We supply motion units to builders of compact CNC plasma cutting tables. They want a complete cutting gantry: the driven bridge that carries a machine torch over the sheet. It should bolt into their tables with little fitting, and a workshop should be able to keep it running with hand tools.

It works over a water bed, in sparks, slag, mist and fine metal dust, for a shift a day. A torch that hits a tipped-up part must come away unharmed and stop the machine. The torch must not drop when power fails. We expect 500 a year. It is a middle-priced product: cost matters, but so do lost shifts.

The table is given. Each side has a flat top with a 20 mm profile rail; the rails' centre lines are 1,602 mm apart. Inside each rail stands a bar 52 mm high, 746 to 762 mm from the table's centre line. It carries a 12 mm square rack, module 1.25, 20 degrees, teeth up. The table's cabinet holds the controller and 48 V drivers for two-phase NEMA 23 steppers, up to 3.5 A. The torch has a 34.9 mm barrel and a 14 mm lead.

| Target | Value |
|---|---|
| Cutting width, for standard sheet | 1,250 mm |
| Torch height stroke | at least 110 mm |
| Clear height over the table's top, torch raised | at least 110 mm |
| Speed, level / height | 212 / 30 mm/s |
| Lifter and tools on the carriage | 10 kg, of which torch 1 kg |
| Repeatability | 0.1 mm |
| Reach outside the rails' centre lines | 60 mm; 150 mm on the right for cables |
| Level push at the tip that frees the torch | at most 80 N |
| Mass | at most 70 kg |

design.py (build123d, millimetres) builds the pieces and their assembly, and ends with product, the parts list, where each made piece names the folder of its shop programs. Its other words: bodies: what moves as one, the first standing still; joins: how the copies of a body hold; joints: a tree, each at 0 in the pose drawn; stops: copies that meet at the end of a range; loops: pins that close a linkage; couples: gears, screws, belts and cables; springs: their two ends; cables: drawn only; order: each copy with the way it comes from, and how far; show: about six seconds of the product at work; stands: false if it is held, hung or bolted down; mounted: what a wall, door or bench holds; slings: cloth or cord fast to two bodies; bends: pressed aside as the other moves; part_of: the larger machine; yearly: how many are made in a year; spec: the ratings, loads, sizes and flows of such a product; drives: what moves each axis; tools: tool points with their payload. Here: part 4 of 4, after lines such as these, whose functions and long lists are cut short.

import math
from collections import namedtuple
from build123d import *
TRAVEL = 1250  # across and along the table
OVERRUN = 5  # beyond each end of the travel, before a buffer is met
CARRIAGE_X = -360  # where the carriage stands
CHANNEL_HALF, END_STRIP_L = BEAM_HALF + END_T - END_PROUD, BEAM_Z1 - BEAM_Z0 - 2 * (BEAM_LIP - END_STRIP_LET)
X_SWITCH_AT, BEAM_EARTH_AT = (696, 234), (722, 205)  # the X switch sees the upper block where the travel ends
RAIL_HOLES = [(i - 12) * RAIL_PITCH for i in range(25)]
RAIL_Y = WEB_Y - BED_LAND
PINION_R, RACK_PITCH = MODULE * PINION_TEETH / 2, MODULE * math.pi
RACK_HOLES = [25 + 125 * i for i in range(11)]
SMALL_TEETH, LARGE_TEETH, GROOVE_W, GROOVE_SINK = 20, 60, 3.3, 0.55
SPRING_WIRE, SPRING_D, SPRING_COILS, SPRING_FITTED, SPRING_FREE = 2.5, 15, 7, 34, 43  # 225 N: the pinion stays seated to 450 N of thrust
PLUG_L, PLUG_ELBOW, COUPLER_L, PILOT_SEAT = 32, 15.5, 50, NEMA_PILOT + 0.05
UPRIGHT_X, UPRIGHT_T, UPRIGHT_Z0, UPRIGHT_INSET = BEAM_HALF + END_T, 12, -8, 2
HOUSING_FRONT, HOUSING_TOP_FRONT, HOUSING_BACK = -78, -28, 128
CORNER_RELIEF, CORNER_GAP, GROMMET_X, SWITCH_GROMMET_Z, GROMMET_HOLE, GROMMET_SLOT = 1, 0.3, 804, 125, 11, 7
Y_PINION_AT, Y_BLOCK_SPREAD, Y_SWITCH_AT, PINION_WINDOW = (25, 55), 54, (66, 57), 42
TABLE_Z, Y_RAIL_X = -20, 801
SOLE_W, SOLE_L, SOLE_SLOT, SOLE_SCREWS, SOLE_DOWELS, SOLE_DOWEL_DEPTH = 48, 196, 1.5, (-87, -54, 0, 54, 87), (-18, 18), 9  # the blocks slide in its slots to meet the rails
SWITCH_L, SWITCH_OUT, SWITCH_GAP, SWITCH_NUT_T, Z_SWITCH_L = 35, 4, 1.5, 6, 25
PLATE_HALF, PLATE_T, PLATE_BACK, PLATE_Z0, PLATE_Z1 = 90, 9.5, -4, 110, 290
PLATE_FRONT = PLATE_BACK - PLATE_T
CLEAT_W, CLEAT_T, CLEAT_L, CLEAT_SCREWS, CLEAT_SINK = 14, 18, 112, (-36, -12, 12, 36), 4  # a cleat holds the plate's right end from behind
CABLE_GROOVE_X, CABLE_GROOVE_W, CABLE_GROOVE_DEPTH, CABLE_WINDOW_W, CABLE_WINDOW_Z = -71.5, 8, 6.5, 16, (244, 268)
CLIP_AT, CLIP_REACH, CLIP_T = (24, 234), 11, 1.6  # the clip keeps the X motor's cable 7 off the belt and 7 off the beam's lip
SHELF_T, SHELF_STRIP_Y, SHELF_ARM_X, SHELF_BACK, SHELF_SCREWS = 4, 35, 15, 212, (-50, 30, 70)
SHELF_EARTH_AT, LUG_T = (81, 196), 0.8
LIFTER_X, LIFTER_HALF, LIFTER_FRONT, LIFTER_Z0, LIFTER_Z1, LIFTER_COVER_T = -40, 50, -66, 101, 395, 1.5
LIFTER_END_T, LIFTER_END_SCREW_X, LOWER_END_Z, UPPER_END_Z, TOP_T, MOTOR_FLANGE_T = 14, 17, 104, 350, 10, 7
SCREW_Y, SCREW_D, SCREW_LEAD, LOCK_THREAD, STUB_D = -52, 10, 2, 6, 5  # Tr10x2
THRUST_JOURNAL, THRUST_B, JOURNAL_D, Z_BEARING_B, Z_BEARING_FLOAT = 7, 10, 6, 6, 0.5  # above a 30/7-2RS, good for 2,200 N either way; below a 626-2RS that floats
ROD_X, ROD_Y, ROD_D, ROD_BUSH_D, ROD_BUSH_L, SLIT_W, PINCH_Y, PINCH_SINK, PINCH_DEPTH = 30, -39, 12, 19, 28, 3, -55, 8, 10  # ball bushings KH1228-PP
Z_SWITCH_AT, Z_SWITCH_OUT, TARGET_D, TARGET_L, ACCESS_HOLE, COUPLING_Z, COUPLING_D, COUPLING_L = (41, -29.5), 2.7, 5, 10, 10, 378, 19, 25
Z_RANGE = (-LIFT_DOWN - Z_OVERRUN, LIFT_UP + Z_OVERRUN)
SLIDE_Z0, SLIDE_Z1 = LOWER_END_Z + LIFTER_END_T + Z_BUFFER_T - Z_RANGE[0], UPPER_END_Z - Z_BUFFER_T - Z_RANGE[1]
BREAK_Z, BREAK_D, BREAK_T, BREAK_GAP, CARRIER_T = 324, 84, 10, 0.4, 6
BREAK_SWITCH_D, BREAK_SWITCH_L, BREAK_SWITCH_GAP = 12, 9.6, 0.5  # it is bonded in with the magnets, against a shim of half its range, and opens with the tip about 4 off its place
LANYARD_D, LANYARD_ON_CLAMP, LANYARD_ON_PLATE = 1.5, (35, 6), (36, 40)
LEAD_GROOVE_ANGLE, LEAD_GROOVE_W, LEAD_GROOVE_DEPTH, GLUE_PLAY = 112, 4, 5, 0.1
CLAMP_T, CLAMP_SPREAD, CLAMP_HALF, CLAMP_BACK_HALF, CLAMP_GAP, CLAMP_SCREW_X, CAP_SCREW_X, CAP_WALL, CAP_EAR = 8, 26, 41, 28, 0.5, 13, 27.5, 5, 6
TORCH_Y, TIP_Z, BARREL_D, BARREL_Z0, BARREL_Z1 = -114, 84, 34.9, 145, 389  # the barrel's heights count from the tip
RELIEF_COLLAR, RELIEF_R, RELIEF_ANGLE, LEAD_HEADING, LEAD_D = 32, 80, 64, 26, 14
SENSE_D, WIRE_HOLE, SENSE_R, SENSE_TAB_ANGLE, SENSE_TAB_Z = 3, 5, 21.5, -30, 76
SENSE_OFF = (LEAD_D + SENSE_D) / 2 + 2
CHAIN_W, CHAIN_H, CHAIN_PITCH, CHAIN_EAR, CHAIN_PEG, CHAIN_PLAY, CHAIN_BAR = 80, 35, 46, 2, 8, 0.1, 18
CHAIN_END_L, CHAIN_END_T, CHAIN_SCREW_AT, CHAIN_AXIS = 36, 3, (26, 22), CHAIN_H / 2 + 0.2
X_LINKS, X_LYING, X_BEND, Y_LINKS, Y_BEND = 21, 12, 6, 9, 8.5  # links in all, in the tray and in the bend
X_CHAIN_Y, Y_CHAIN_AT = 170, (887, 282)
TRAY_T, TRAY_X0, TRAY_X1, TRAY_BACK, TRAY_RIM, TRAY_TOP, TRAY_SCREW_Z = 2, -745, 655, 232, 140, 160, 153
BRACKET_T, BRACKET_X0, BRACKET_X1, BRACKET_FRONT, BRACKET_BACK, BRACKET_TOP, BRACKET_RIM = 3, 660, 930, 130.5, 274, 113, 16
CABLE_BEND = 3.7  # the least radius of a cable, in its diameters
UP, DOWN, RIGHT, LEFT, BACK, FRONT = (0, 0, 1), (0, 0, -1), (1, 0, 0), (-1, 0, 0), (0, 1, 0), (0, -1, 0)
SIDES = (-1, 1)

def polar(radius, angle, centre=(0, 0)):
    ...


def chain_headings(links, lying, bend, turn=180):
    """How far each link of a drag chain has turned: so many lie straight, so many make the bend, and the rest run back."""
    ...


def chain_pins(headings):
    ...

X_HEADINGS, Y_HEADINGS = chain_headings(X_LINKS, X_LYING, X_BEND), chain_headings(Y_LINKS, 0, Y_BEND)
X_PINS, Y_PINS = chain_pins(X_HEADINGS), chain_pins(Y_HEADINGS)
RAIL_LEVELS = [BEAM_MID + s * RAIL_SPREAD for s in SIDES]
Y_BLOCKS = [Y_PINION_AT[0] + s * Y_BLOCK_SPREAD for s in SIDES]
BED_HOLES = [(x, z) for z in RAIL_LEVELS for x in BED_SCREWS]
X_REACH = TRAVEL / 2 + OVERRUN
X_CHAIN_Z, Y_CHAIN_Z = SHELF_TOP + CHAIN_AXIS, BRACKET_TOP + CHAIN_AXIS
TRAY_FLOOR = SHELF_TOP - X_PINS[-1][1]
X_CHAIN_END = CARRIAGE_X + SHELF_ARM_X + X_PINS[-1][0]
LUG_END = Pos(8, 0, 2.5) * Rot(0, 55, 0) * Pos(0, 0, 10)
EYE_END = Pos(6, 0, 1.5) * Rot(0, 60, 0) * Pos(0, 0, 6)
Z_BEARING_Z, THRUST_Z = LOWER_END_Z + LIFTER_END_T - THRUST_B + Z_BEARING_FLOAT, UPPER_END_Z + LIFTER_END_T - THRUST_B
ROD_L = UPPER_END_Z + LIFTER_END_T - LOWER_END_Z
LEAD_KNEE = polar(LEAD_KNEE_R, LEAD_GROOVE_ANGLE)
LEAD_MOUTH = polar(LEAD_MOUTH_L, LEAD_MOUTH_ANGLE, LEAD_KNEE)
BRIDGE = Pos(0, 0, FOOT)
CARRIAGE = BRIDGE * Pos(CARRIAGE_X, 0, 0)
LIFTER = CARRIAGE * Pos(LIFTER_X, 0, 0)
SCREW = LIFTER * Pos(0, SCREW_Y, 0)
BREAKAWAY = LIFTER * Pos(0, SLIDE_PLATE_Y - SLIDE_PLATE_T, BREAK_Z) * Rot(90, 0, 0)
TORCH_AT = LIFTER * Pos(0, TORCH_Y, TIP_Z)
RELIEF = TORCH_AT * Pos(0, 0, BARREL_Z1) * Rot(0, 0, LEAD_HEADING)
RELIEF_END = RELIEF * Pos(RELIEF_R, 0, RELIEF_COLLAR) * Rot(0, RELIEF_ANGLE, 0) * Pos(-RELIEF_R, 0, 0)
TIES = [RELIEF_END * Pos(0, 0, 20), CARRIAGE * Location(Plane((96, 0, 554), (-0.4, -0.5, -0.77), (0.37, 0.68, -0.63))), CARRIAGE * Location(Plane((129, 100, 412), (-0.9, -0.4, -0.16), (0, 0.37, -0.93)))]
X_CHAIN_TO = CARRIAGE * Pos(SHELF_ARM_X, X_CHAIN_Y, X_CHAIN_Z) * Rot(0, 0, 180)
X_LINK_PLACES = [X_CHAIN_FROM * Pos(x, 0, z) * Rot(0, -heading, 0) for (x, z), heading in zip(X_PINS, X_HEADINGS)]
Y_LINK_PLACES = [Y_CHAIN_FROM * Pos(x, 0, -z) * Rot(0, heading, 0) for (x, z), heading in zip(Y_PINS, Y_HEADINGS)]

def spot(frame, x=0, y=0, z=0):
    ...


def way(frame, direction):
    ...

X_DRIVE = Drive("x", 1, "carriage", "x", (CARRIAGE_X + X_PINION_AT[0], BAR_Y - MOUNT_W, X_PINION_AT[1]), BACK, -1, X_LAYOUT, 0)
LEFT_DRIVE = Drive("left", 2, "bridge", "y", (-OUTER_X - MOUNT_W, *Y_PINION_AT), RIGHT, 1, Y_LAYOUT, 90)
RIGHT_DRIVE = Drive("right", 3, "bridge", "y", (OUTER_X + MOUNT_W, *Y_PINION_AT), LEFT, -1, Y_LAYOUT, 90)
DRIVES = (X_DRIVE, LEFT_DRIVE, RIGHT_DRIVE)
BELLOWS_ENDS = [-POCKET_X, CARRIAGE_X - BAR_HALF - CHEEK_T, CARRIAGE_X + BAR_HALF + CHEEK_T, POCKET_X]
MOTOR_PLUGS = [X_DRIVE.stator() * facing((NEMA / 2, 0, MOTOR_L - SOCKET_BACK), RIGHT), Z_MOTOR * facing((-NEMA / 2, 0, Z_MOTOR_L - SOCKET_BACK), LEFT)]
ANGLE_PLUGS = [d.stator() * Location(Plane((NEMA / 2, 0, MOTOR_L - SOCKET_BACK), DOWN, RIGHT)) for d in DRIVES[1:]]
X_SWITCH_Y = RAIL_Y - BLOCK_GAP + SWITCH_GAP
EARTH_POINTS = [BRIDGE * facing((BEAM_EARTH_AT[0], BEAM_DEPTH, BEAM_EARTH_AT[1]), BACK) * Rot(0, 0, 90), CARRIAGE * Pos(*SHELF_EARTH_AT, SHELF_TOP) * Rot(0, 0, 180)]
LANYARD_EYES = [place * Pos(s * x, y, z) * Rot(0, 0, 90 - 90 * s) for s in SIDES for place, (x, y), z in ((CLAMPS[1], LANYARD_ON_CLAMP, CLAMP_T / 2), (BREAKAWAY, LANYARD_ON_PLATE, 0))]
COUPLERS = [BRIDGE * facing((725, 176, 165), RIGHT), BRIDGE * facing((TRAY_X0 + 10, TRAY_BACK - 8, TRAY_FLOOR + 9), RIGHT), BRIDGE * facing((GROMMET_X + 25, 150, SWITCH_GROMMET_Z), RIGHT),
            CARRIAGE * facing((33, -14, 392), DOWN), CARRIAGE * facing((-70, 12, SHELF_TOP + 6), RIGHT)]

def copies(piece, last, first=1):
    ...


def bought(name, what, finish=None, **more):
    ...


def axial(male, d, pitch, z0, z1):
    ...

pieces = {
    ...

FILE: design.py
    **bought("Torch barrel", "machine torch mounting barrel 34.9", "#d6d4cf plastic", material="PBT-GF30", grams=200, threads=[axial(False, 28, 1.5, BARREL_Z0, BARREL_Z0 + 15), axial(False, 28, 1.5, BARREL_Z1, BARREL_Z1 - 12)]),
    **bought("Torch body", "plasma machine torch 125 A, air 7.5 bar", "#2a2a2c plastic", material="PBT-GF30", grams=380, threads=[axial(True, 28, 1.5, BARREL_Z0, BARREL_Z0 + 15), axial(True, 24, 1.5, 56, 44)]),
    **bought("Strain relief", "spiral strain relief M28 for a 14 mm lead", "#2f2f33 plastic", material="PA6", threads=[axial(True, 28, 1.5, 0, -12)]),
    **bought("Electrode", "plasma electrode 125 A", "copper", material="copper"), **bought("Swirl ring", "plasma swirl ring", "#b98a4a plastic", material="PPS-GF40"),
    **bought("Nozzle", "plasma nozzle 125 A", "copper", material="copper"),
    **bought("Retaining cap", "plasma retaining cap with sensing tab", "#e6e2d8 plastic", material="PPS-GF40", threads=[axial(False, 24, 1.5, 56, 43.5), axial(True, 20, 1, 28, 20)]),
    **bought("Shield", "plasma shield 125 A", "copper", material="copper", threads=[axial(False, 20, 1, 28, 20)]),
}

SIDE_LINKS = copies("Chain link", X_LINKS + Y_LINKS, X_LINKS + 1)
RAIL_SCREWS = copies("Rail screw", 2 * len(RAIL_HOLES))
RAIL_ROWS = RAIL_SCREWS[:len(RAIL_HOLES)], RAIL_SCREWS[len(RAIL_HOLES):]
TORCH_COPIES = ["Torch barrel-1", "Torch body-1", "Strain relief-1", "Electrode-1", "Swirl ring-1", "Nozzle-1", "Retaining cap-1", "Shield-1"]
SWING_PLATE = {"x": "X swing plate-1", "left": "Left swing plate-1", "right": "Right swing plate-1"}
BELT = {"x": "X belt-1", "left": "Side belt-1", "right": "Side belt-2"}
COVERS, COVER_SKIRTS = ("Inner cover-1", "Pinion guard-1"), ("Long skirt-1", "Guard skirt-1")


def owned(drive, *names):
    """The drive's copies of these pieces; (piece, count) where it has several."""
    return [copy for name in names for copy in drive.own(*([name] if isinstance(name, str) else name))]


def mounted_parts(d):
    return owned(d, "Pivot sleeve", "Pivot washer", "Pivot bolt", "Spring anchor", ("Anchor screw", 2), "Spring", "Spring guide", "Spring bolt", "Spring nut")


def motor_nuts(d):
    return copies("Motor nut", 4) if d is X_DRIVE else copies("Square nut", 4 * d.number - 4, 4 * d.number - 7)


def motor_plug(d):
    return "Motor plug-1" if d is X_DRIVE else f"Angle plug-{d.number - 1}"


# What rides inside the beam on the two rails
TRUCK = ["Lower bar-1", "Upper bar-1", *copies("Block", 4), *copies("Block screw", 16), *copies("Cheek", 2), *copies("Cheek dowel", 4), *copies("Cheek screw", 4), "Cable clip-1", "Clip screw-1", *mounted_parts(X_DRIVE)]
bodies = {
    "table": [*copies("End stop", 2), *copies("End buffer", 2)],  # these stay on the table
    "bridge": ["Beam-1", "Left bellows-1", "Right bellows-1", *SIDE_LINKS, *copies("Chain peg end", 2), *copies("Coupler", 3), *copies("End plate", 2), *copies("End strip", 2), *copies("Bellows track", 2),
               "Rail bed-1", *copies("Bed screw", len(BED_HOLES)), *copies("Blind plug", 2), "Rack-1", *copies("Standoff", 2), *copies("Bellows pocket", 2), *copies("Pocket screw", 4),
               *copies("Sole", 2), *copies("Sole dowel", 4), *copies("Sole screw", 2 * len(SOLE_SCREWS)),
               *copies("Rack screw", len(RACK_HOLES)), *copies("Rail", 2), *RAIL_SCREWS, *copies("Block", 8, 5), *copies("Block screw", 32, 17), *copies("Buffer", 2),
               "Bellows frame-1", "Bellows frame-4", *copies("Frame screw", 2), *copies("Frame screw", 8, 7), *copies("Home switch", 3), *copies("Switch nut", 3),
               "Tray-1", "Chain bracket-1", *copies("Tray screw", 8), *copies("Tray nut", 8), "Earth lug-1", "Earth screw-1", "Earth nut-1", *copies("Chain screw", 4), *copies("Chain nut", 4), "Left upright-1", "Right upright-1", *copies("End dowel", 4),
               *copies("End bolt", 8), "Left housing-1", "Right housing-1", *copies("Clinch nut", 2), *copies("Tab screw", 2), *copies("Housing screw", 6), *copies("Grommet", 4),
               *COVERS, *copies("Inner cover screw", 4), *COVER_SKIRTS, *copies("Side skirt", 2), *copies("Short skirt", 2), *mounted_parts(LEFT_DRIVE), *mounted_parts(RIGHT_DRIVE)],
    "carriage": ["Carriage plate-1", *TRUCK, *copies("Plate screw", 2), "Cleat-1", *copies("Cleat screw", len(CLEAT_SCREWS)), *copies("Cleat side screw", 2),
                 *copies("Bellows frame", 3, 2), *copies("Frame screw", 6, 3), "Shelf-1", *copies("Shelf screw", 3), "Chain eye end-1", *copies("Chain screw", 6, 5), *copies("Chain nut", 6, 5),
                 "Earth lug-2", "Earth screw-2", "Earth nut-2", "Cable tie-3",  # the last two ties sit on the free arch of the lead, which sways as the slide moves
                 *copies("Coupler", 5, 4), *copies("Z buffer", 2), *copies("Slot seal", 2), "Lifter base-1", *copies("Lifter screw", 4), *copies("Lifter end", 2), *copies("Lifter dowel", 2), *copies("Lifter end screw", 4), *copies("Rod", 2),
                 *copies("Pinch screw", 4), "Z outer ring-1", "Thrust outer ring-1", "Retainer-1", *copies("Retainer screw", 3), "Z switch-1", "Z switch nut-1", "Lifter top-1", "Split bush-1", *copies("Top screw", 2),
                 "Motor flange-1", "Z stator-1", *copies("Z motor screw", 4), "Motor plug-2", "Lifter cover-1", *copies("Lifter cover screw", 6)],
    "slide": ["Slide-1", "Switch target-1", *copies("Rod bush", 4), "Lead nut-1", *copies("Lead nut screw", 2), "Slide plate-1", *copies("Slide plate screw", 4), "Breakaway base-1", *copies("Breakaway screw", 3),
              *copies("Magnet", 3), *copies("Ball", 3), "Breakaway switch-1", "Carrier-1", *copies("Carrier screw", 4), *copies("Torch clamp", 2), *copies("Wire bush", 2), *copies("Clamp cap", 2), *copies("Cap screw", 4), *TORCH_COPIES,
              *copies("Cable tie", 2), *copies("Lanyard eye", 4), *copies("Lanyard screw", 4)],
    "z screw": ["Lead screw-1", "Z inner ring-1", "Thrust inner ring-1", "Bearing nut-1", "Coupling-1", *copies("Coupling screw", 2), "Z rotor-1"],
}
joints = [
    # The side rails, their racks and the front buffers belong to the table. The bridge stands against its rear buffers, at the home end
    {"name": "y", "type": "slide", "on": "table", "moves": "bridge", "at": spot(BRIDGE, Y_RAIL_X, Y_BLOCKS[0], TABLE_Z + 11), "axis": list(BACK), "range": [-TRAVEL - 2 * OVERRUN, 0], "hosted": True},
    {"name": "x", "type": "slide", "on": "bridge", "moves": "carriage", "at": spot(CARRIAGE, 0, RAIL_Y - 11, RAIL_LEVELS[1]), "axis": list(RIGHT), "range": [-X_REACH - CARRIAGE_X, X_REACH - CARRIAGE_X]},
    {"name": "z", "type": "slide", "on": "carriage", "moves": "slide", "at": spot(LIFTER, ROD_X, ROD_Y, SLIDE_Z1 - ROD_BUSH_L / 2), "axis": list(UP), "range": list(Z_RANGE)},
    {"name": "z screw", "type": "hinge", "on": "carriage", "moves": "z screw", "at": spot(SCREW, z=THRUST_Z + THRUST_B / 2), "axis": list(UP)},
]
stops = [
    {"joint": "y", "at": 0, "between": ["Right housing-1", "End buffer-2"]},
    {"joint": "x", "at": -X_REACH - CARRIAGE_X, "between": ["Cheek-1", "Buffer-1"]}, {"joint": "x", "at": X_REACH - CARRIAGE_X, "between": ["Cheek-2", "Buffer-2"]},
    {"joint": "z", "at": Z_RANGE[0], "between": ["Slide-1", "Z buffer-1"]}, {"joint": "z", "at": Z_RANGE[1], "between": ["Slide-1", "Z buffer-2"]},
]
couples = [{"follows": "z screw", "drive": "z", "ratio": -360 / SCREW_LEAD, "between": ["Lead screw-1", "Lead nut-1"], "unit": True}]
springs = []
joins = [
    *[[copy, "Beam-1", "weld"] for copy in (*copies("End plate", 2), *copies("End strip", 2), *copies("Bellows track", 2))],  # MIG, the tracks stitched
    *[[copy, "Beam-1", "snap"] for copy in copies("Blind plug", 2)], *[[f"Sole dowel-{i + 1}", f"Sole-{i // 2 + 1}", "press"] for i in range(4)],
    *[[copy, "Beam-1", "press"] for copy in copies("Tray nut", 8)],
    *[[f"End dowel-{i + 1}", f"End plate-{i // 2 + 1}", "press"] for i in range(4)],
    *[[f"Cheek dowel-{i + 1}", ("Lower bar-1", "Upper bar-1")[i % 2], "press"] for i in range(4)],
    *[[f"Lifter dowel-{i}", f"Lifter end-{i}", "press"] for i in (1, 2)],
    *[[copy, f"{side} housing-1", how] for i, side in ((1, "Left"), (2, "Right")) for copy, how in ((f"Clinch nut-{i}", "press"), (f"Grommet-{2 * i - 1}", "snap"), (f"Grommet-{2 * i}", "snap"))],
    *[[skirt, cover, "glue"] for skirt, cover in zip(COVER_SKIRTS, COVERS)],
    *[[f"{skirt}-{i}", f"{side} housing-1", "glue"] for i, side in ((1, "Left"), (2, "Right")) for skirt in ("Side skirt", "Short skirt")],
    *[[f"Z buffer-{i}", f"Lifter end-{i}", "glue"] for i in (1, 2)], *[[copy, "Lifter cover-1", "glue"] for copy in copies("Slot seal", 2)],
    *[[copy, last, "linked"] for copy, last in zip(SIDE_LINKS, ["Chain peg end-2", *SIDE_LINKS])],  # the side chain rolls, and runs on along the table; only its bend is drawn, riding with the bridge
    *[[f"Rod-{i}", f"Lifter end-{k}", "clamp"] for i in (1, 2) for k in (1, 2)], *[[copy, "Slide-1", "press"] for copy in (*copies("Rod bush", 4), "Switch target-1")],
    ["Z inner ring-1", "Lead screw-1", "press"], ["Thrust inner ring-1", "Lead screw-1", "press"],
    *[[copy, "Breakaway base-1", "glue"] for copy in (*copies("Magnet", 3), "Breakaway switch-1")], *[[copy, "Breakaway base-1", "press"] for copy in copies("Ball", 3)],
    *[[copy, "Carrier-1", "magnet"] for copy in copies("Magnet", 3)],
    *[["Torch barrel-1", f"Clamp cap-{i}", "clamp"] for i in (1, 2)],
    *[[f"Wire bush-{i}", f"Torch clamp-{i}", "press"] for i in (1, 2)], ["Split bush-1", "Lifter top-1", "press"],
]
for d in DRIVES:
    swing, pinion_copy, lift = f"{d.name} swing", d.own("Pinion")[0], d.hand * d.layout.lift
    bodies[swing] = [SWING_PLATE[d.name], BELT[d.name], *owned(d, "Cartridge", "Pivot hub", ("Flange screw", 6), ("Pivot bush", 2), ("Outer ring", 2), "Stator", ("Motor screw", 4), "Spring post", ("Post screw", 2)), *motor_nuts(d), motor_plug(d)]
    bodies[f"{d.name} pinion"] = owned(d, "Pinion", ("Inner ring", 2), "Bearing spacer", "Key", "Large pulley", "Pulley washer", "Pulley screw")
    bodies[f"{d.name} motor"] = owned(d, "Rotor", "Small pulley", ("Pulley set screw", 2))
    joints += [
        {"name": swing, "type": "hinge", "on": d.on, "moves": swing, "at": spot(d.pivot(10)), "axis": list(d.inward), "range": sorted((0, lift))},
        {"name": f"{d.name} pinion", "type": "hinge", "on": swing, "moves": f"{d.name} pinion", "at": spot(d.shaft(20)), "axis": list(d.inward)},
        {"name": f"{d.name} motor", "type": "hinge", "on": swing, "moves": f"{d.name} motor", "at": spot(d.rotor(20)), "axis": list(d.inward)},
    ]
    stops.append({"joint": swing, "at": lift, "between": owned(d, "Spring post", "Spring guide")})
    couples += [
        {"follows": f"{d.name} pinion", "drive": d.travel, "ratio": d.hand * d.layout.rack * math.degrees(1 / PINION_R), **({"between": [pinion_copy, "Rack-1"]} if d is X_DRIVE else {})},  # the side pinions roll on the table's racks
        {"follows": f"{d.name} motor", "drive": f"{d.name} pinion", "between": owned(d, "Small pulley", "Large pulley"), "belt": BELT[d.name]},
    ]
    springs.append({"copy": d.own("Spring")[0], "from": [swing, spot(d.bolt())], "to": [d.on, spot(d.bolt(SPRING_FITTED))]})
    joins += [*[[copy, *d.own("Pivot hub"), "press"] for copy in d.own("Pivot bush", 2)], [d.own("Inner ring", 2)[0], pinion_copy, "press"]]
stops.append({"joint": "x swing", "at": 0, "between": ["Pinion-1", "Rack-1"]})  # the side swings end likewise on the table's racks, which are left out

# The beam's drag chain rolls link by link; its last link is pinned to the carriage
LINKS = [f"link {i + 1}" for i in range(X_LINKS)]


def kinks(headings):
    return [after - before for before, after in zip([0, *headings], headings)]


for i, (name, place, kink) in enumerate(zip(LINKS, X_LINK_PLACES, kinks(X_HEADINGS))):
    bodies[name] = [f"Chain link-{i + 1}"]
    joints.append({"name": name, "type": "hinge", "on": ["bridge", *LINKS][i], "moves": name, "at": spot(place), "axis": list(BACK), "range": [-kink, 180 / X_BEND + 1 - kink], "limp": True})
loops = [{"between": [LINKS[-1], "carriage"], "at": spot(X_CHAIN_TO), "axis": list(BACK)}]


def put(names, direction=None, travel=40, **more):
    step = {"put": [names] if isinstance(names, str) else list(names), **more}
    return {**step, "from": list(direction), "travel": travel} if direction else step


def group(name, *steps):
    return {"group": name, "steps": list(steps)}


def bench_drive(d):
    """A drive is built on the bench, and its belt is tensioned there. Its screws go in with thread locker."""
    near, far = d.inward, [-v for v in d.inward]
    outer, inner, screws = d.own("Outer ring", 2), d.own("Inner ring", 2), d.own("Motor screw", 4)
    # At the sides the heads look outward, so a belt is tensioned again with only the housing off
    fasten = [put(motor_nuts(d), far, 30), put(screws, near, 110)] if d is X_DRIVE else [put(motor_nuts(d), near, 90), put(screws, far, 40)]
    return [
        group(f"{d.name} motor", put(owned(d, "Stator", "Rotor")), put(d.own("Small pulley"), far, 35),
              put(d.own("Pulley set screw", 2)[:1], way(d.rotor(), RIGHT), 15), put(d.own("Pulley set screw", 2)[1:], way(d.rotor(), BACK), 15)),
        group(f"{d.name} cartridge", put(d.own("Cartridge")), put([outer[0], inner[0]], near, 15), put(d.own("Pinion"), near, 85), put(d.own("Bearing spacer"), far, 75), put([outer[1], inner[1]], far, 30)),
        group(f"{d.name} hub", put(d.own("Pivot hub")), put(d.own("Pivot bush", 2)[:1], far, 15), put(d.own("Pivot bush", 2)[1:], near, 15)),
        group(f"{d.name} drive", put(SWING_PLATE[d.name]), put(f"@{d.name} cartridge", near, 35), put(f"@{d.name} hub", near, 20), put(d.own("Flange screw", 6), near, 80),
              put(d.own("Spring post"), near, 20), put(d.own("Post screw", 2), near, 50), put(f"@{d.name} motor", near, 40), *fasten,
              put(d.own("Key"), way(d.shaft(), RIGHT), 8), put(d.own("Large pulley"), far, 25), put(d.own("Pulley washer"), far, 10), put(d.own("Pulley screw"), far, 20), put(BELT[d.name], in_place="wound"),
              put(motor_plug(d), way(d.stator(), RIGHT), 15), put(d.own("Pivot sleeve"), near, 60)),
    ]


def hang_drive(d):
    far, head = [-v for v in d.inward], way(d.bolt(), UP)
    return [*bench_drive(d), put(d.own("Spring anchor"), far, 100), put(d.own("Anchor screw", 2), far, 100), put(d.own("Spring nut"), far, 100),
            put(f"@{d.name} drive", far, 150), put(d.own("Pivot washer"), far, 40), put(d.own("Pivot bolt"), far, 80),
            group(f"{d.name} spring", put(d.own("Spring guide")), put(d.own("Spring"), [-v for v in head], 40)), put(f"@{d.name} spring", path=[[(90 if d is X_DRIVE else 12) * v for v in head], [130 * v for v in far]][:2 if d is X_DRIVE else 1]), put(d.own("Spring bolt"), head, 75)]


def on_rail(i):
    """The two blocks, the bar and their screws on the lower or the upper rail."""
    return [*copies("Block", 2 * i + 2, 2 * i + 1), ("Lower bar-1", "Upper bar-1")[i], *copies("Block screw", 8 * i + 8, 8 * i + 1)]


def fit_rail(i, path):
    """A rail goes in with its blocks and their bar on it, and is held by its two end screws."""
    (left, right, bar, *screws), row = on_rail(i), RAIL_ROWS[i]
    return [group(f"guide {i + 1}", put(f"Rail-{i + 1}"), put(right, LEFT, 490), put(left, LEFT, 400), put(bar, FRONT, 20), put(screws, FRONT, 20)),
            put(f"@guide {i + 1}", path=path), put([row[0], row[-1]], FRONT, 130)]


def tighten_rail(i, riders):
    """What rides on the rail is pushed along to reach the screws under it."""
    row = RAIL_ROWS[i]
    hidden = [copy for copy, x in zip(row, RAIL_HOLES) if abs(x - CARRIAGE_X) < PLATE_HALF + 15]
    return [put([copy for copy in row[1:-1] if copy not in hidden], FRONT, 130), put(hidden, FRONT, 130, aside={copy: [round(80 * RACK_PITCH, 3), 0, 0] for copy in riders})]


def fit_end(i, side, d):
    """The side blocks are tightened in their slots on the table's rails, before the drive is hung. The bellows slides in through the upright."""
    out, inward, n = (SIDES[i], 0, 0), (-SIDES[i], 0, 0), len(SOLE_SCREWS)
    skirts = [put(f"Side skirt-{i + 1}", DOWN, 20), put(f"Short skirt-{i + 1}", DOWN, 30)]
    into_the_pleat = ([[0, -60, 0]], [[0, -8, 0], [3.5, 0, 0], [0, -50, 0]])[i]  # the right frame goes in round the carriage plate's edge
    return [
        put(copies("End dowel", 2 * i + 2, 2 * i + 1), out, 25), put(f"{side} upright-1", out, 30), put(copies("End bolt", 4 * i + 4, 4 * i + 1), out, 30),
        group(f"{side} sole", put(f"Sole-{i + 1}"), put(copies("Sole dowel", 2 * i + 2, 2 * i + 1), inward, 20)),
        put(f"@{side} sole", out, 20), put(copies("Sole screw", n * i + n, n * i + 1), inward, 30),
        put(copies("Block", 2 * i + 6, 2 * i + 5), DOWN, 30), put(copies("Block screw", 8 * i + 24, 8 * i + 17), UP, 25),
        group(f"{side} bellows", put(f"{side} bellows-1"), put(f"Bellows frame-{3 * i + 1}", FRONT, 30), put(f"Bellows pocket-{i + 1}", out, 50), put(copies("Frame screw", 6 * i + 2, 6 * i + 1), inward, 15)),
        put(f"@{side} bellows", out, BELLOWS_ENDS[2 * i + 1] - BELLOWS_ENDS[2 * i]), put(copies("Pocket screw", 2 * i + 2, 2 * i + 1), out, 60),
        put(f"Bellows frame-{i + 2}", path=into_the_pleat), put(copies("Frame screw", 2 * i + 4, 2 * i + 3), out, 15),  # the first pleats are spread for these screws
        put(f"Home switch-{i + 2}", out, 40), put(f"Switch nut-{i + 2}", out, 30), *hang_drive(d),
        group(f"{side} housing", put(f"{side} housing-1"), put(f"Clinch nut-{i + 1}", out, 10), put(copies("Grommet", 2 * i + 2, 2 * i + 1), BACK, 10), *skirts),
        put(f"@{side} housing", out, 100), put(copies("Housing screw", 3 * i + 3, 3 * i + 1), BACK, 20), put(f"Tab screw-{i + 1}", inward, 25),
        group(f"{side} cover", put(COVERS[i]), put(COVER_SKIRTS[i], out, 10)), put(f"@{side} cover", inward, 60), put(copies("Inner cover screw", 2 * i + 2, 2 * i + 1), inward, 20),
    ]


order = [
    put("Beam-1"), put(copies("Tray nut", 8), FRONT, 130), put(copies("Bellows track", 2), LEFT, 2 * CHANNEL_HALF), put("End plate-1", LEFT), put("End plate-2", RIGHT), put(copies("End strip", 2), FRONT),
    put("Rail bed-1", FRONT, 130), put(copies("Bed screw", len(BED_HOLES)), BACK), put(copies("Blind plug", 2), BACK),
    put("Earth lug-1", BACK), put("Earth screw-1", BACK), put("Earth nut-1", FRONT, 130), put("Home switch-1", BACK), put("Switch nut-1", BACK),

    # The upper rail is tightened against its shoulder; the lower one only after the cheeks, screw by screw behind the running carriage
    *fit_rail(1, [[0, -18, 0], [0, 0, -15], [0, -110, 0]]), *tighten_rail(1, on_rail(1)), *fit_rail(0, [[0, -2, 0], [0, 0, 15], [0, -130, 0]]),
    put("Rack-1", path=[[0, -1, 0], [0, 0, -20], [0, -110, 0]]), put(copies("Rack screw", len(RACK_HOLES)), FRONT, 130),
    put("Standoff-1", RIGHT, 15), put("Standoff-2", LEFT, 15), put("Buffer-1", RIGHT, 15), put("Buffer-2", LEFT, 15), *hang_drive(X_DRIVE),
    put(copies("Cheek dowel", 2), LEFT, 15), put(copies("Cheek dowel", 4, 3), RIGHT, 15), group("left cheek", put("Cheek-1"), put("Cable clip-1", RIGHT, 15), put("Clip screw-1", RIGHT, 15)),
    put("@left cheek", path=[[-20, 0, 0], [0, -100, 0]]), put("Cheek-2", path=[[20, 0, 0], [0, -100, 0]]), put(copies("Cheek screw", 2), LEFT, 25), put(copies("Cheek screw", 4, 3), RIGHT, 25),
    *tighten_rail(0, [*TRUCK, *bodies["x swing"], *bodies["x pinion"], *bodies["x motor"]]),
    *fit_end(0, "Left", LEFT_DRIVE),
    group("plate", put("Carriage plate-1"), put("Cleat-1", BACK, 20), put(copies("Cleat screw", len(CLEAT_SCREWS)), BACK, 25)),
    put("@plate", FRONT), put(copies("Cleat side screw", 2), RIGHT, 25), put(copies("Plate screw", 2), FRONT),  # the right bellows' last fold then covers the side screws
    *fit_end(1, "Right", RIGHT_DRIVE),
    put("Shelf-1", UP), put(copies("Shelf screw", 3), UP), put("Earth lug-2", UP), put("Earth screw-2", UP), put("Earth nut-2", DOWN, 15),
    group("lower end", put("Lifter end-1"), put("Z buffer-1", UP, 10)), group("upper end", put("Lifter end-2"), put("Z buffer-2", DOWN, 10)),
    group("z switch", put("Z switch-1"), put("Z switch nut-1", DOWN, 25)),  # the nut goes on from the face, as it won't pass the lead's plug
    group("lifter", put("Slide-1"), put("Switch target-1", UP, 15), put(copies("Rod bush", 2), DOWN, 35), put(copies("Rod bush", 4, 3), UP, 35), put(["Lead screw-1", "Lead nut-1"], DOWN, 180), put(copies("Lead nut screw", 2), DOWN, 130),
          put("@upper end", UP, 60), put(["Thrust outer ring-1", "Thrust inner ring-1"], UP, 50), put("Bearing nut-1", UP, 45), put("Retainer-1", UP, 45), put(copies("Retainer screw", 3), UP, 50),
          put("@z switch", UP, 30), put(["Z outer ring-1", "Z inner ring-1"], DOWN, 10), put("@lower end", DOWN, 20), put(copies("Rod", 2), DOWN, ROD_L + 10),
          put(copies("Lifter dowel", 2), BACK, 15), put("Lifter base-1", BACK, 15), put(copies("Lifter end screw", 4), BACK, 25),
          put(["Pinch screw-1", "Pinch screw-3"], LEFT, 35), put(["Pinch screw-2", "Pinch screw-4"], RIGHT, 35), put("Lifter top-1", UP, 20), put("Split bush-1", UP, 15), put(copies("Top screw", 2), UP, 25), put("Motor flange-1", UP, 20),
          group("z motor", put(["Z stator-1", "Z rotor-1"]), put("Coupling-1", DOWN, 20), put("Coupling screw-2", FRONT, 15)), put("@z motor", UP, 45), put(copies("Z motor screw", 4), UP, 100),
          put("Coupling screw-1", FRONT, 20), put("Motor plug-2", LEFT, 15)),
    put("@lifter", FRONT, 60), put(copies("Lifter screw", 4), FRONT, 70), group("lifter cover", put("Lifter cover-1"), put(copies("Slot seal", 2), BACK, 60)),
    put("@lifter cover", FRONT, 70), put(copies("Lifter cover screw", 3), LEFT, 15), put(copies("Lifter cover screw", 6, 4), RIGHT, 15),
    put("Slide plate-1", FRONT, 20), put(copies("Slide plate screw", 4), FRONT, 25),
    group("breakaway", put("Breakaway base-1"), put([*copies("Magnet", 3), *copies("Ball", 3), "Breakaway switch-1"], FRONT, 15)), put("@breakaway", FRONT, 20), put(copies("Breakaway screw", 3), FRONT, 25),
    group("holder", put("Carrier-1"), put(copies("Torch clamp", 2), FRONT, 20), put(copies("Carrier screw", 4), BACK, 20), put("Wire bush-1", DOWN, 25), put("Wire bush-2", UP, 25)),
    put("@holder", FRONT, 20), *[put([f"{piece}-{i}", f"{piece}-{i + 2}"], side, 15) for i, side in ((2, FRONT), (1, UP)) for piece in ("Lanyard eye", "Lanyard screw")],
    group("torch", put("Torch body-1"), put("Torch barrel-1", UP, 30), put("Strain relief-1", UP, 20), put("Electrode-1", DOWN, 15), put("Swirl ring-1", DOWN, 40), put("Nozzle-1", DOWN, 35),
          put("Retaining cap-1", DOWN, 60), put("Shield-1", DOWN, 30)),
    put("@torch", FRONT, 40), put(copies("Clamp cap", 2), FRONT, 30), put(copies("Cap screw", 4), FRONT, 25),
    put("Tray-1", BACK), put("Chain bracket-1", BACK), put(copies("Tray screw", 8), BACK, 110),
    put([*copies("Chain peg end", 2), "Chain eye end-1"], UP, 230), put(copies("Chain screw", 6), UP, 230), put(copies("Chain nut", 4), DOWN, 150), put(copies("Chain nut", 6, 5), DOWN, 15),
    *[put(copy, in_place="opened") for copy in copies("Chain link", X_LINKS + Y_LINKS)],  # each link's ears are sprung open over the pegs of the last
    put(copies("Coupler", len(COUPLERS)), UP), put(copies("Cable tie", len(TIES)), in_place="tied"),
    *[step for i in (1, 2) for step in (group(f"stop {i}", put(f"End stop-{i}"), put(f"End buffer-{i}", FRONT, 10)), put(f"@stop {i}", BACK, 100))],
]


def run(body, frame, d, *corners):
    """Points along a cable of diameter d that goes from corner to corner."""
    corners = [Vector(corner) for corner in corners]
    legs = [(b - a).normalized() for a, b in zip(corners, corners[1:])]
    points = [(corners[0], legs[0])]
    for corner, before, after in zip(corners[1:], legs, legs[1:]):
        radius, half = CABLE_BEND * d, math.radians(before.get_angle(after)) / 2
        lead, inward = radius * math.tan(half), (after - before).normalized() * radius * (1 / math.cos(half) - 1)
        middle = [(corner + inward, before + after)]
        points += middle if half < 0.05 else [(corner - before * lead, before), *middle * (half > 0.3), (corner + after * lead, after)]
    return [point(body, frame, tuple(at), tuple(along)) for at, along in [*points, (corners[-1], legs[-1])]]


def point(body, frame, at, along=UP):
    return [body, spot(frame, *at), way(frame, tuple(Vector(along).normalized()))]


def down_the_side(d, lane, layer, *corners):
    """From these corners over the bracket and through the side chain. It runs on unbroken to the table's cabinet."""
    x, z = Y_CHAIN_AT[0] + lane, Y_CHAIN_Z + layer
    links = [point("bridge", place, (CHAIN_PITCH / 2, -lane, layer), RIGHT) for place in Y_LINK_PLACES]
    return [*run("bridge", BRIDGE, d, *corners, (x, *corners[-1][1:]), (x, Y_CHAIN_AT[1] - 30, z), (x, Y_CHAIN_AT[1] - 15, z)), *links]


def along_the_tray(d, y, lane, *corners):
    low = TRAY_FLOOR + d / 2 + 0.2
    return down_the_side(d, lane, 0, *corners, (corners[-1][0] + 60, y, low), (TRAY_X1, y, low), (BRACKET_X0 + 100, y, Y_CHAIN_Z + 8))


def from_the_carriage(d, y, lane, aside=0):
    """Through the beam's chain at this y, then along the tray, so far aside, and down the side."""
    links = [point(name, place, (CHAIN_PITCH / 2, X_CHAIN_Y - y, 0), LEFT) for name, place in zip(LINKS, X_LINK_PLACES)]
    level = TRAY_FLOOR + CHAIN_AXIS
    return [*reversed(links), *along_the_tray(d, y + aside, lane, (X_CHAIN_END + 20, y, level), (X_CHAIN_END + 70, y, level))]


def over_the_shelf(d, x, y, lane, *corners):
    return [*run("carriage", CARRIAGE, d, *corners, (x, 85, X_CHAIN_Z), (x, y, X_CHAIN_Z), (SHELF_ARM_X + 20, y, X_CHAIN_Z)), *from_the_carriage(d, y, lane)]


def over_the_arch(d, off, y, lane):
    """Straight through each tie, so far off the torch lead's axis, and down into the chain."""
    return [*[point(body, place, (off, 0, 2 * s)) for body, place in zip(("slide", "slide", "carriage"), TIES) for s in SIDES],
            point("carriage", CARRIAGE, (SHELF_ARM_X + 10, y, X_CHAIN_Z + 1), LEFT), *from_the_carriage(d, y, lane)]


def through_the_relief(off):
    turned_by = [RELIEF * Pos(RELIEF_R, 0, RELIEF_COLLAR) * Rot(0, RELIEF_ANGLE * k / 3, 0) for k in range(3)]
    return [point("slide", place, (off - RELIEF_R, 0, 0)) for place in turned_by]


def from_the_home_switch(s):
    """From the switch's tail, up between the upright and the swing plate, and out through the grommet."""
    tail, (y, z) = UPRIGHT_X - SWITCH_OUT + SWITCH_L, Y_SWITCH_AT
    return [(s * tail, y, z), (s * (tail + 15), y, z), (s * GROMMET_X, HOUSING_BACK - 20, z + 30), (s * GROMMET_X, HOUSING_BACK - 20, SWITCH_GROMMET_Z)]


def from_the_side_motor(s):
    """From its plug out through the upper grommet. The plug is reached once the drive is drawn out."""
    x, y, z = spot(BRIDGE.inverse() * ANGLE_PLUGS[s > 0], PLUG_L, 0, PLUG_ELBOW)
    return [(x, y, z), (s * GROMMET_X, y, z), (s * GROMMET_X, HOUSING_BACK + 30, z)]


def coupler_ends(i, frame):
    """In this frame: a point ahead of the coupler, its two ends, and a point beyond it."""
    return [tuple(spot(frame.inverse() * COUPLERS[i], z=z)) for z in (-14, 0, COUPLER_L, COUPLER_L + 14)]


def lanyard(on_clamp, on_plate):
    """It catches the holder when that is knocked off."""
    ends = [point("slide", on_clamp * EYE_END, (0, 0, 0)), point("slide", on_plate * EYE_END, (0, 0, 0), DOWN)]
    bight = (Vector(spot(on_clamp * EYE_END, z=13)) + Vector(spot(on_plate * EYE_END, z=13))) / 2
    return cable(LANYARD_D, ends[0], point("slide", Location(), tuple(bight), BACK), ends[1], finish="stainless steel")


def cable(d, *through, finish="black rubber"):
    return {"d": d, "finish": finish, "through": list(through)}


X_PLUG_END, Z_PLUG_END = (tuple(spot(CARRIAGE.inverse() * place, z=PLUG_L)) for place in MOTOR_PLUGS)
X_JOIN, LEFT_JOIN, RIGHT_JOIN, Z_JOIN, BREAK_JOIN = (coupler_ends(i, frame) for i, frame in enumerate((BRIDGE, BRIDGE, BRIDGE, CARRIAGE, CARRIAGE)))
EARTH = "#7fa82a plastic"
RISER_Y, CLIP_Z, Z_SWITCH_X = PLATE_FRONT + CABLE_GROOVE_DEPTH / 2, CLIP_AT[1] + CLIP_REACH, LIFTER_X + Z_SWITCH_AT[0]

# Electrics. The fused supplies, the four stepper drivers, the controller and the stop button are in the table; the bridge has no board.
# Everything reaches it through the side chain.
#   48 V, 12.5 A (switching supply, through the stop button's contactor): drivers X, Y and U at 3.5 A and Z at 1.5 A a phase,
#       each to its motor by a shielded 4 x 0.75 mm2 cable (6 mm) and a keyed M12 plug. No brakes or encoders: the Tr10x2 screw locks itself.
#   24 V, 1 A (controller): inputs home X, Y and U (3 x 0.25 mm2, 4 mm), home Z and breakaway (3 x 0.14 mm2, 3 mm), all closed in use.
#       Each switch has a short lead that ends in a keyed M8 coupler in the open.
#       The breakaway switch lies in the stop circuit, which cuts the 48 V and the torch's start signal.
#   125 A, 175 V and air at 7.5 bar (plasma source): the torch lead, 14 mm; the current returns through the plate and the table's work lead.
#   24 V, 5 mA (height control): the orange wire to the cap's tab and so to the shield, which senses the plate by touch.
#   Earth (the table's star point): 4 mm2 to the beam and 4 mm2 to the carriage, each on a bare spot with a screw of its own.
cables = [
    cable(LEAD_D, point("slide", TORCH_AT, (0, 0, BARREL_Z0 + 15)), point("slide", RELIEF, (0, 0, -12)), *through_the_relief(0), *over_the_arch(LEAD_D, 0, 180, -8), finish="#3a3638 rubber"),
    cable(SENSE_D, point("slide", TORCH_AT, (*polar(18.4, SENSE_TAB_ANGLE), SENSE_TAB_Z)), point("slide", TORCH_AT, (*polar(31, 10), 150)),
          *[point("slide", TORCH_AT, (*polar(SENSE_R, LEAD_HEADING), z)) for z in (BREAK_Z - CLAMP_SPREAD - TIP_Z - 10, BARREL_Z1 - 5)],
          *through_the_relief(15), point("slide", RELIEF_END, (13, 0, -4)), *over_the_arch(SENSE_D, SENSE_OFF, 180 - SENSE_OFF - 1, 2), finish="#e8742c plastic"),
    cable(6, *over_the_shelf(6, 74, 139, 27, X_PLUG_END, (CABLE_GROOVE_X + 2, *X_PLUG_END[1:]), (CABLE_GROOVE_X, 52, X_PLUG_END[2]), (CABLE_GROOVE_X, 52, CLIP_Z), (CABLE_GROOVE_X, RISER_Y, CLIP_Z),
                             (CABLE_GROOVE_X, RISER_Y, 324), (30, 45, 322))),
    cable(6, *over_the_shelf(6, 82, 147, 19, Z_PLUG_END, (-123, *Z_PLUG_END[1:]), (-123, -48, 415), (-96, 2, 385), (-96, 24, 302), (70, 26, 302))),
    cable(3, *run("carriage", CARRIAGE, 3, (Z_SWITCH_X, Z_SWITCH_AT[1], UPPER_END_Z - Z_SWITCH_OUT + Z_SWITCH_L), (Z_SWITCH_X, Z_SWITCH_AT[1], 424), (*Z_JOIN[0][:2], 418), Z_JOIN[1])),
    cable(3, *over_the_shelf(3, 89, 154, 12, *Z_JOIN[2:], (84, 20, X_CHAIN_Z))),
    cable(3, *run("slide", BREAKAWAY, 3, *[(*p, BREAK_T - LEAD_GROOVE_DEPTH / 2) for p in (polar(BREAK_SWITCH_D / 2, LEAD_GROOVE_ANGLE), LEAD_KNEE, LEAD_MOUTH)]),
          point("slide", CARRIAGE, (-90, -81, 372), LEFT), point("slide", CARRIAGE, (-108, -64, 364), BACK),  # a loop for the stroke
          *run("carriage", CARRIAGE, 3, (-108, -16, BREAK_JOIN[0][2]), (-104, *BREAK_JOIN[0][1:]), BREAK_JOIN[1])),
    cable(3, *over_the_shelf(3, 94, 159, 7, BREAK_JOIN[2], (90, *BREAK_JOIN[2][1:]))),
    cable(6, *along_the_tray(6, 216, -24.5, *from_the_side_motor(-1), (-790, 216, 140), (-725, 216, 130))),
    cable(4, *run("bridge", BRIDGE, 4, *from_the_home_switch(-1), (-GROMMET_X, LEFT_JOIN[0][1], SWITCH_GROMMET_Z), *LEFT_JOIN[:2])),
    cable(4, *along_the_tray(4, LEFT_JOIN[0][1], -32, *LEFT_JOIN[2:])),
    cable(6, *down_the_side(6, 16, 9, *from_the_side_motor(1), (GROMMET_X + 6, HOUSING_BACK + 32, 154))),
    cable(4, *run("bridge", BRIDGE, 4, (X_SWITCH_AT[0], X_SWITCH_Y + SWITCH_L, X_SWITCH_AT[1]), (X_SWITCH_AT[0], X_JOIN[0][1], X_SWITCH_AT[1]), (X_SWITCH_AT[0], *X_JOIN[0][1:]), X_JOIN[1])),
    cable(4, *down_the_side(4, 7, 9, *X_JOIN[2:], (830, X_JOIN[0][1], 154))),
    cable(4, *run("bridge", BRIDGE, 4, *from_the_home_switch(1), (GROMMET_X, *RIGHT_JOIN[0][1:]), RIGHT_JOIN[1])),
    cable(4, *down_the_side(4, 33, -5, RIGHT_JOIN[2])),
    cable(4, point("bridge", EARTH_POINTS[0] * LUG_END, (0, 0, 0)), *down_the_side(4, -24.5, 9, (BEAM_EARTH_AT[0], 142, 178), (BEAM_EARTH_AT[0], 196, 148), (810, 196, 156)), finish=EARTH),
    cable(4, point("carriage", EARTH_POINTS[1] * LUG_END, (0, 0, 0)), point("carriage", CARRIAGE, (SHELF_ARM_X + 20, SHELF_EARTH_AT[1], X_CHAIN_Z), LEFT),
          *from_the_carriage(4, SHELF_EARTH_AT[1], -18.3, 14.5), finish=EARTH),
    lanyard(*LANYARD_EYES[:2]), lanyard(*LANYARD_EYES[2:]),
]


def chain_pose(lying):
    """The carriage's place and the angles of its chain when so many links lie in the tray."""
    turn = 180
    for _ in range(30):  # the upper run tilts until it meets the shelf
        headings = chain_headings(X_LINKS, lying, X_BEND, turn)
        x, z = chain_pins(headings)[-1]
        turn += math.degrees((z - X_PINS[-1][1]) / ((X_LINKS - lying - X_BEND / 3) * CHAIN_PITCH))
    return {"x": round(X_PINS[-1][0] - x, 4), **{name: round(now - drawn, 4) for name, now, drawn in zip(LINKS, kinks(headings), kinks(X_HEADINGS))}}


def traverse(lying, y, seconds):
    """A straight move of the torch; lying and y go from their first value to their second."""
    steps = 8 * abs(lying[1] - lying[0])
    shares = [k / steps for k in range(1, steps + 1)]
    return [{"move": {**chain_pose(lying[0] + (lying[1] - lying[0]) * k), "y": y[0] + (y[1] - y[0]) * k}, "seconds": seconds / steps, "steady": True} for k in shares]


THRUST = round(2.8 * LARGE_TEETH / SMALL_TEETH / PINION_R * 1000)  # N at one pinion, from the motor's holding torque
LIFT = round(1 * math.tau * 0.3 / SCREW_LEAD * 1000)  # N at the slide: the driver holds the motor to 1 N m for the coupling's sake, and the screw passes on 30%
product = {
    "name": "CNC plasma cutting gantry", "yearly": 500, "part_of": "CNC plasma cutting table", "stands": False, "mounted": copies("End stop", 2),
    "pieces": pieces, "bodies": bodies, "joins": joins, "joints": joints, "stops": stops, "couples": couples, "springs": springs, "loops": loops,
    "bends": [[f"Slot seal-{i}", copy] for i in (1, 2) for copy in ("Slide-1", *copies("Slide plate screw", 2 * i, 2 * i - 1))],
    "slings": [[copy, "bridge", "carriage"] for copy in ("Left bellows-1", "Right bellows-1")],  # they fold pleat by pleat, and are never taut
    "drives": [
        {"joint": "y", "by": ["Stator-2", "Rotor-2"], "rated": 0.6 * THRUST, "peak": THRUST, "speed": 212, "brake": False},
        {"joint": "y", "by": ["Stator-3", "Rotor-3"], "rated": 0.6 * THRUST, "peak": THRUST, "speed": 212, "brake": False},
        {"joint": "x", "by": ["Stator-1", "Rotor-1"], "rated": 0.6 * THRUST, "peak": THRUST, "speed": 212, "brake": False},
        {"joint": "z", "by": ["Z stator-1", "Z rotor-1"], "rated": 0.6 * LIFT, "peak": LIFT, "speed": 30, "brake": False},
    ],
    "tools": [{"on": "Shield-1", "at": spot(TORCH_AT), "payload_kg": 1}],
    "cables": cables, "order": order,
    "show": [
        *traverse((X_LYING, 9), (0, -300), 1.4), {"move": {"z": -95}, "seconds": 0.8},
        *traverse((9, 5), (-300, -300), 1.1), {"move": {"y": -640}, "seconds": 1, "steady": True},
        *traverse((5, 9), (-640, -640), 1.1), {"move": {"y": -300}, "seconds": 1, "steady": True},
        {"move": {"z": 0}, "seconds": 0.6}, *traverse((9, X_LYING), (-300, 0), 1.2),
    ],
    "spec": {
        "grams": 53000,
        "volts": 48, "mates": [["Motor flange-1", "NEMA 23"]],
        "loads": [{"on": "Carriage plate-1", "newtons": 100, "way": list(DOWN)}],  # 10 kg of lifter and tools
    },
}
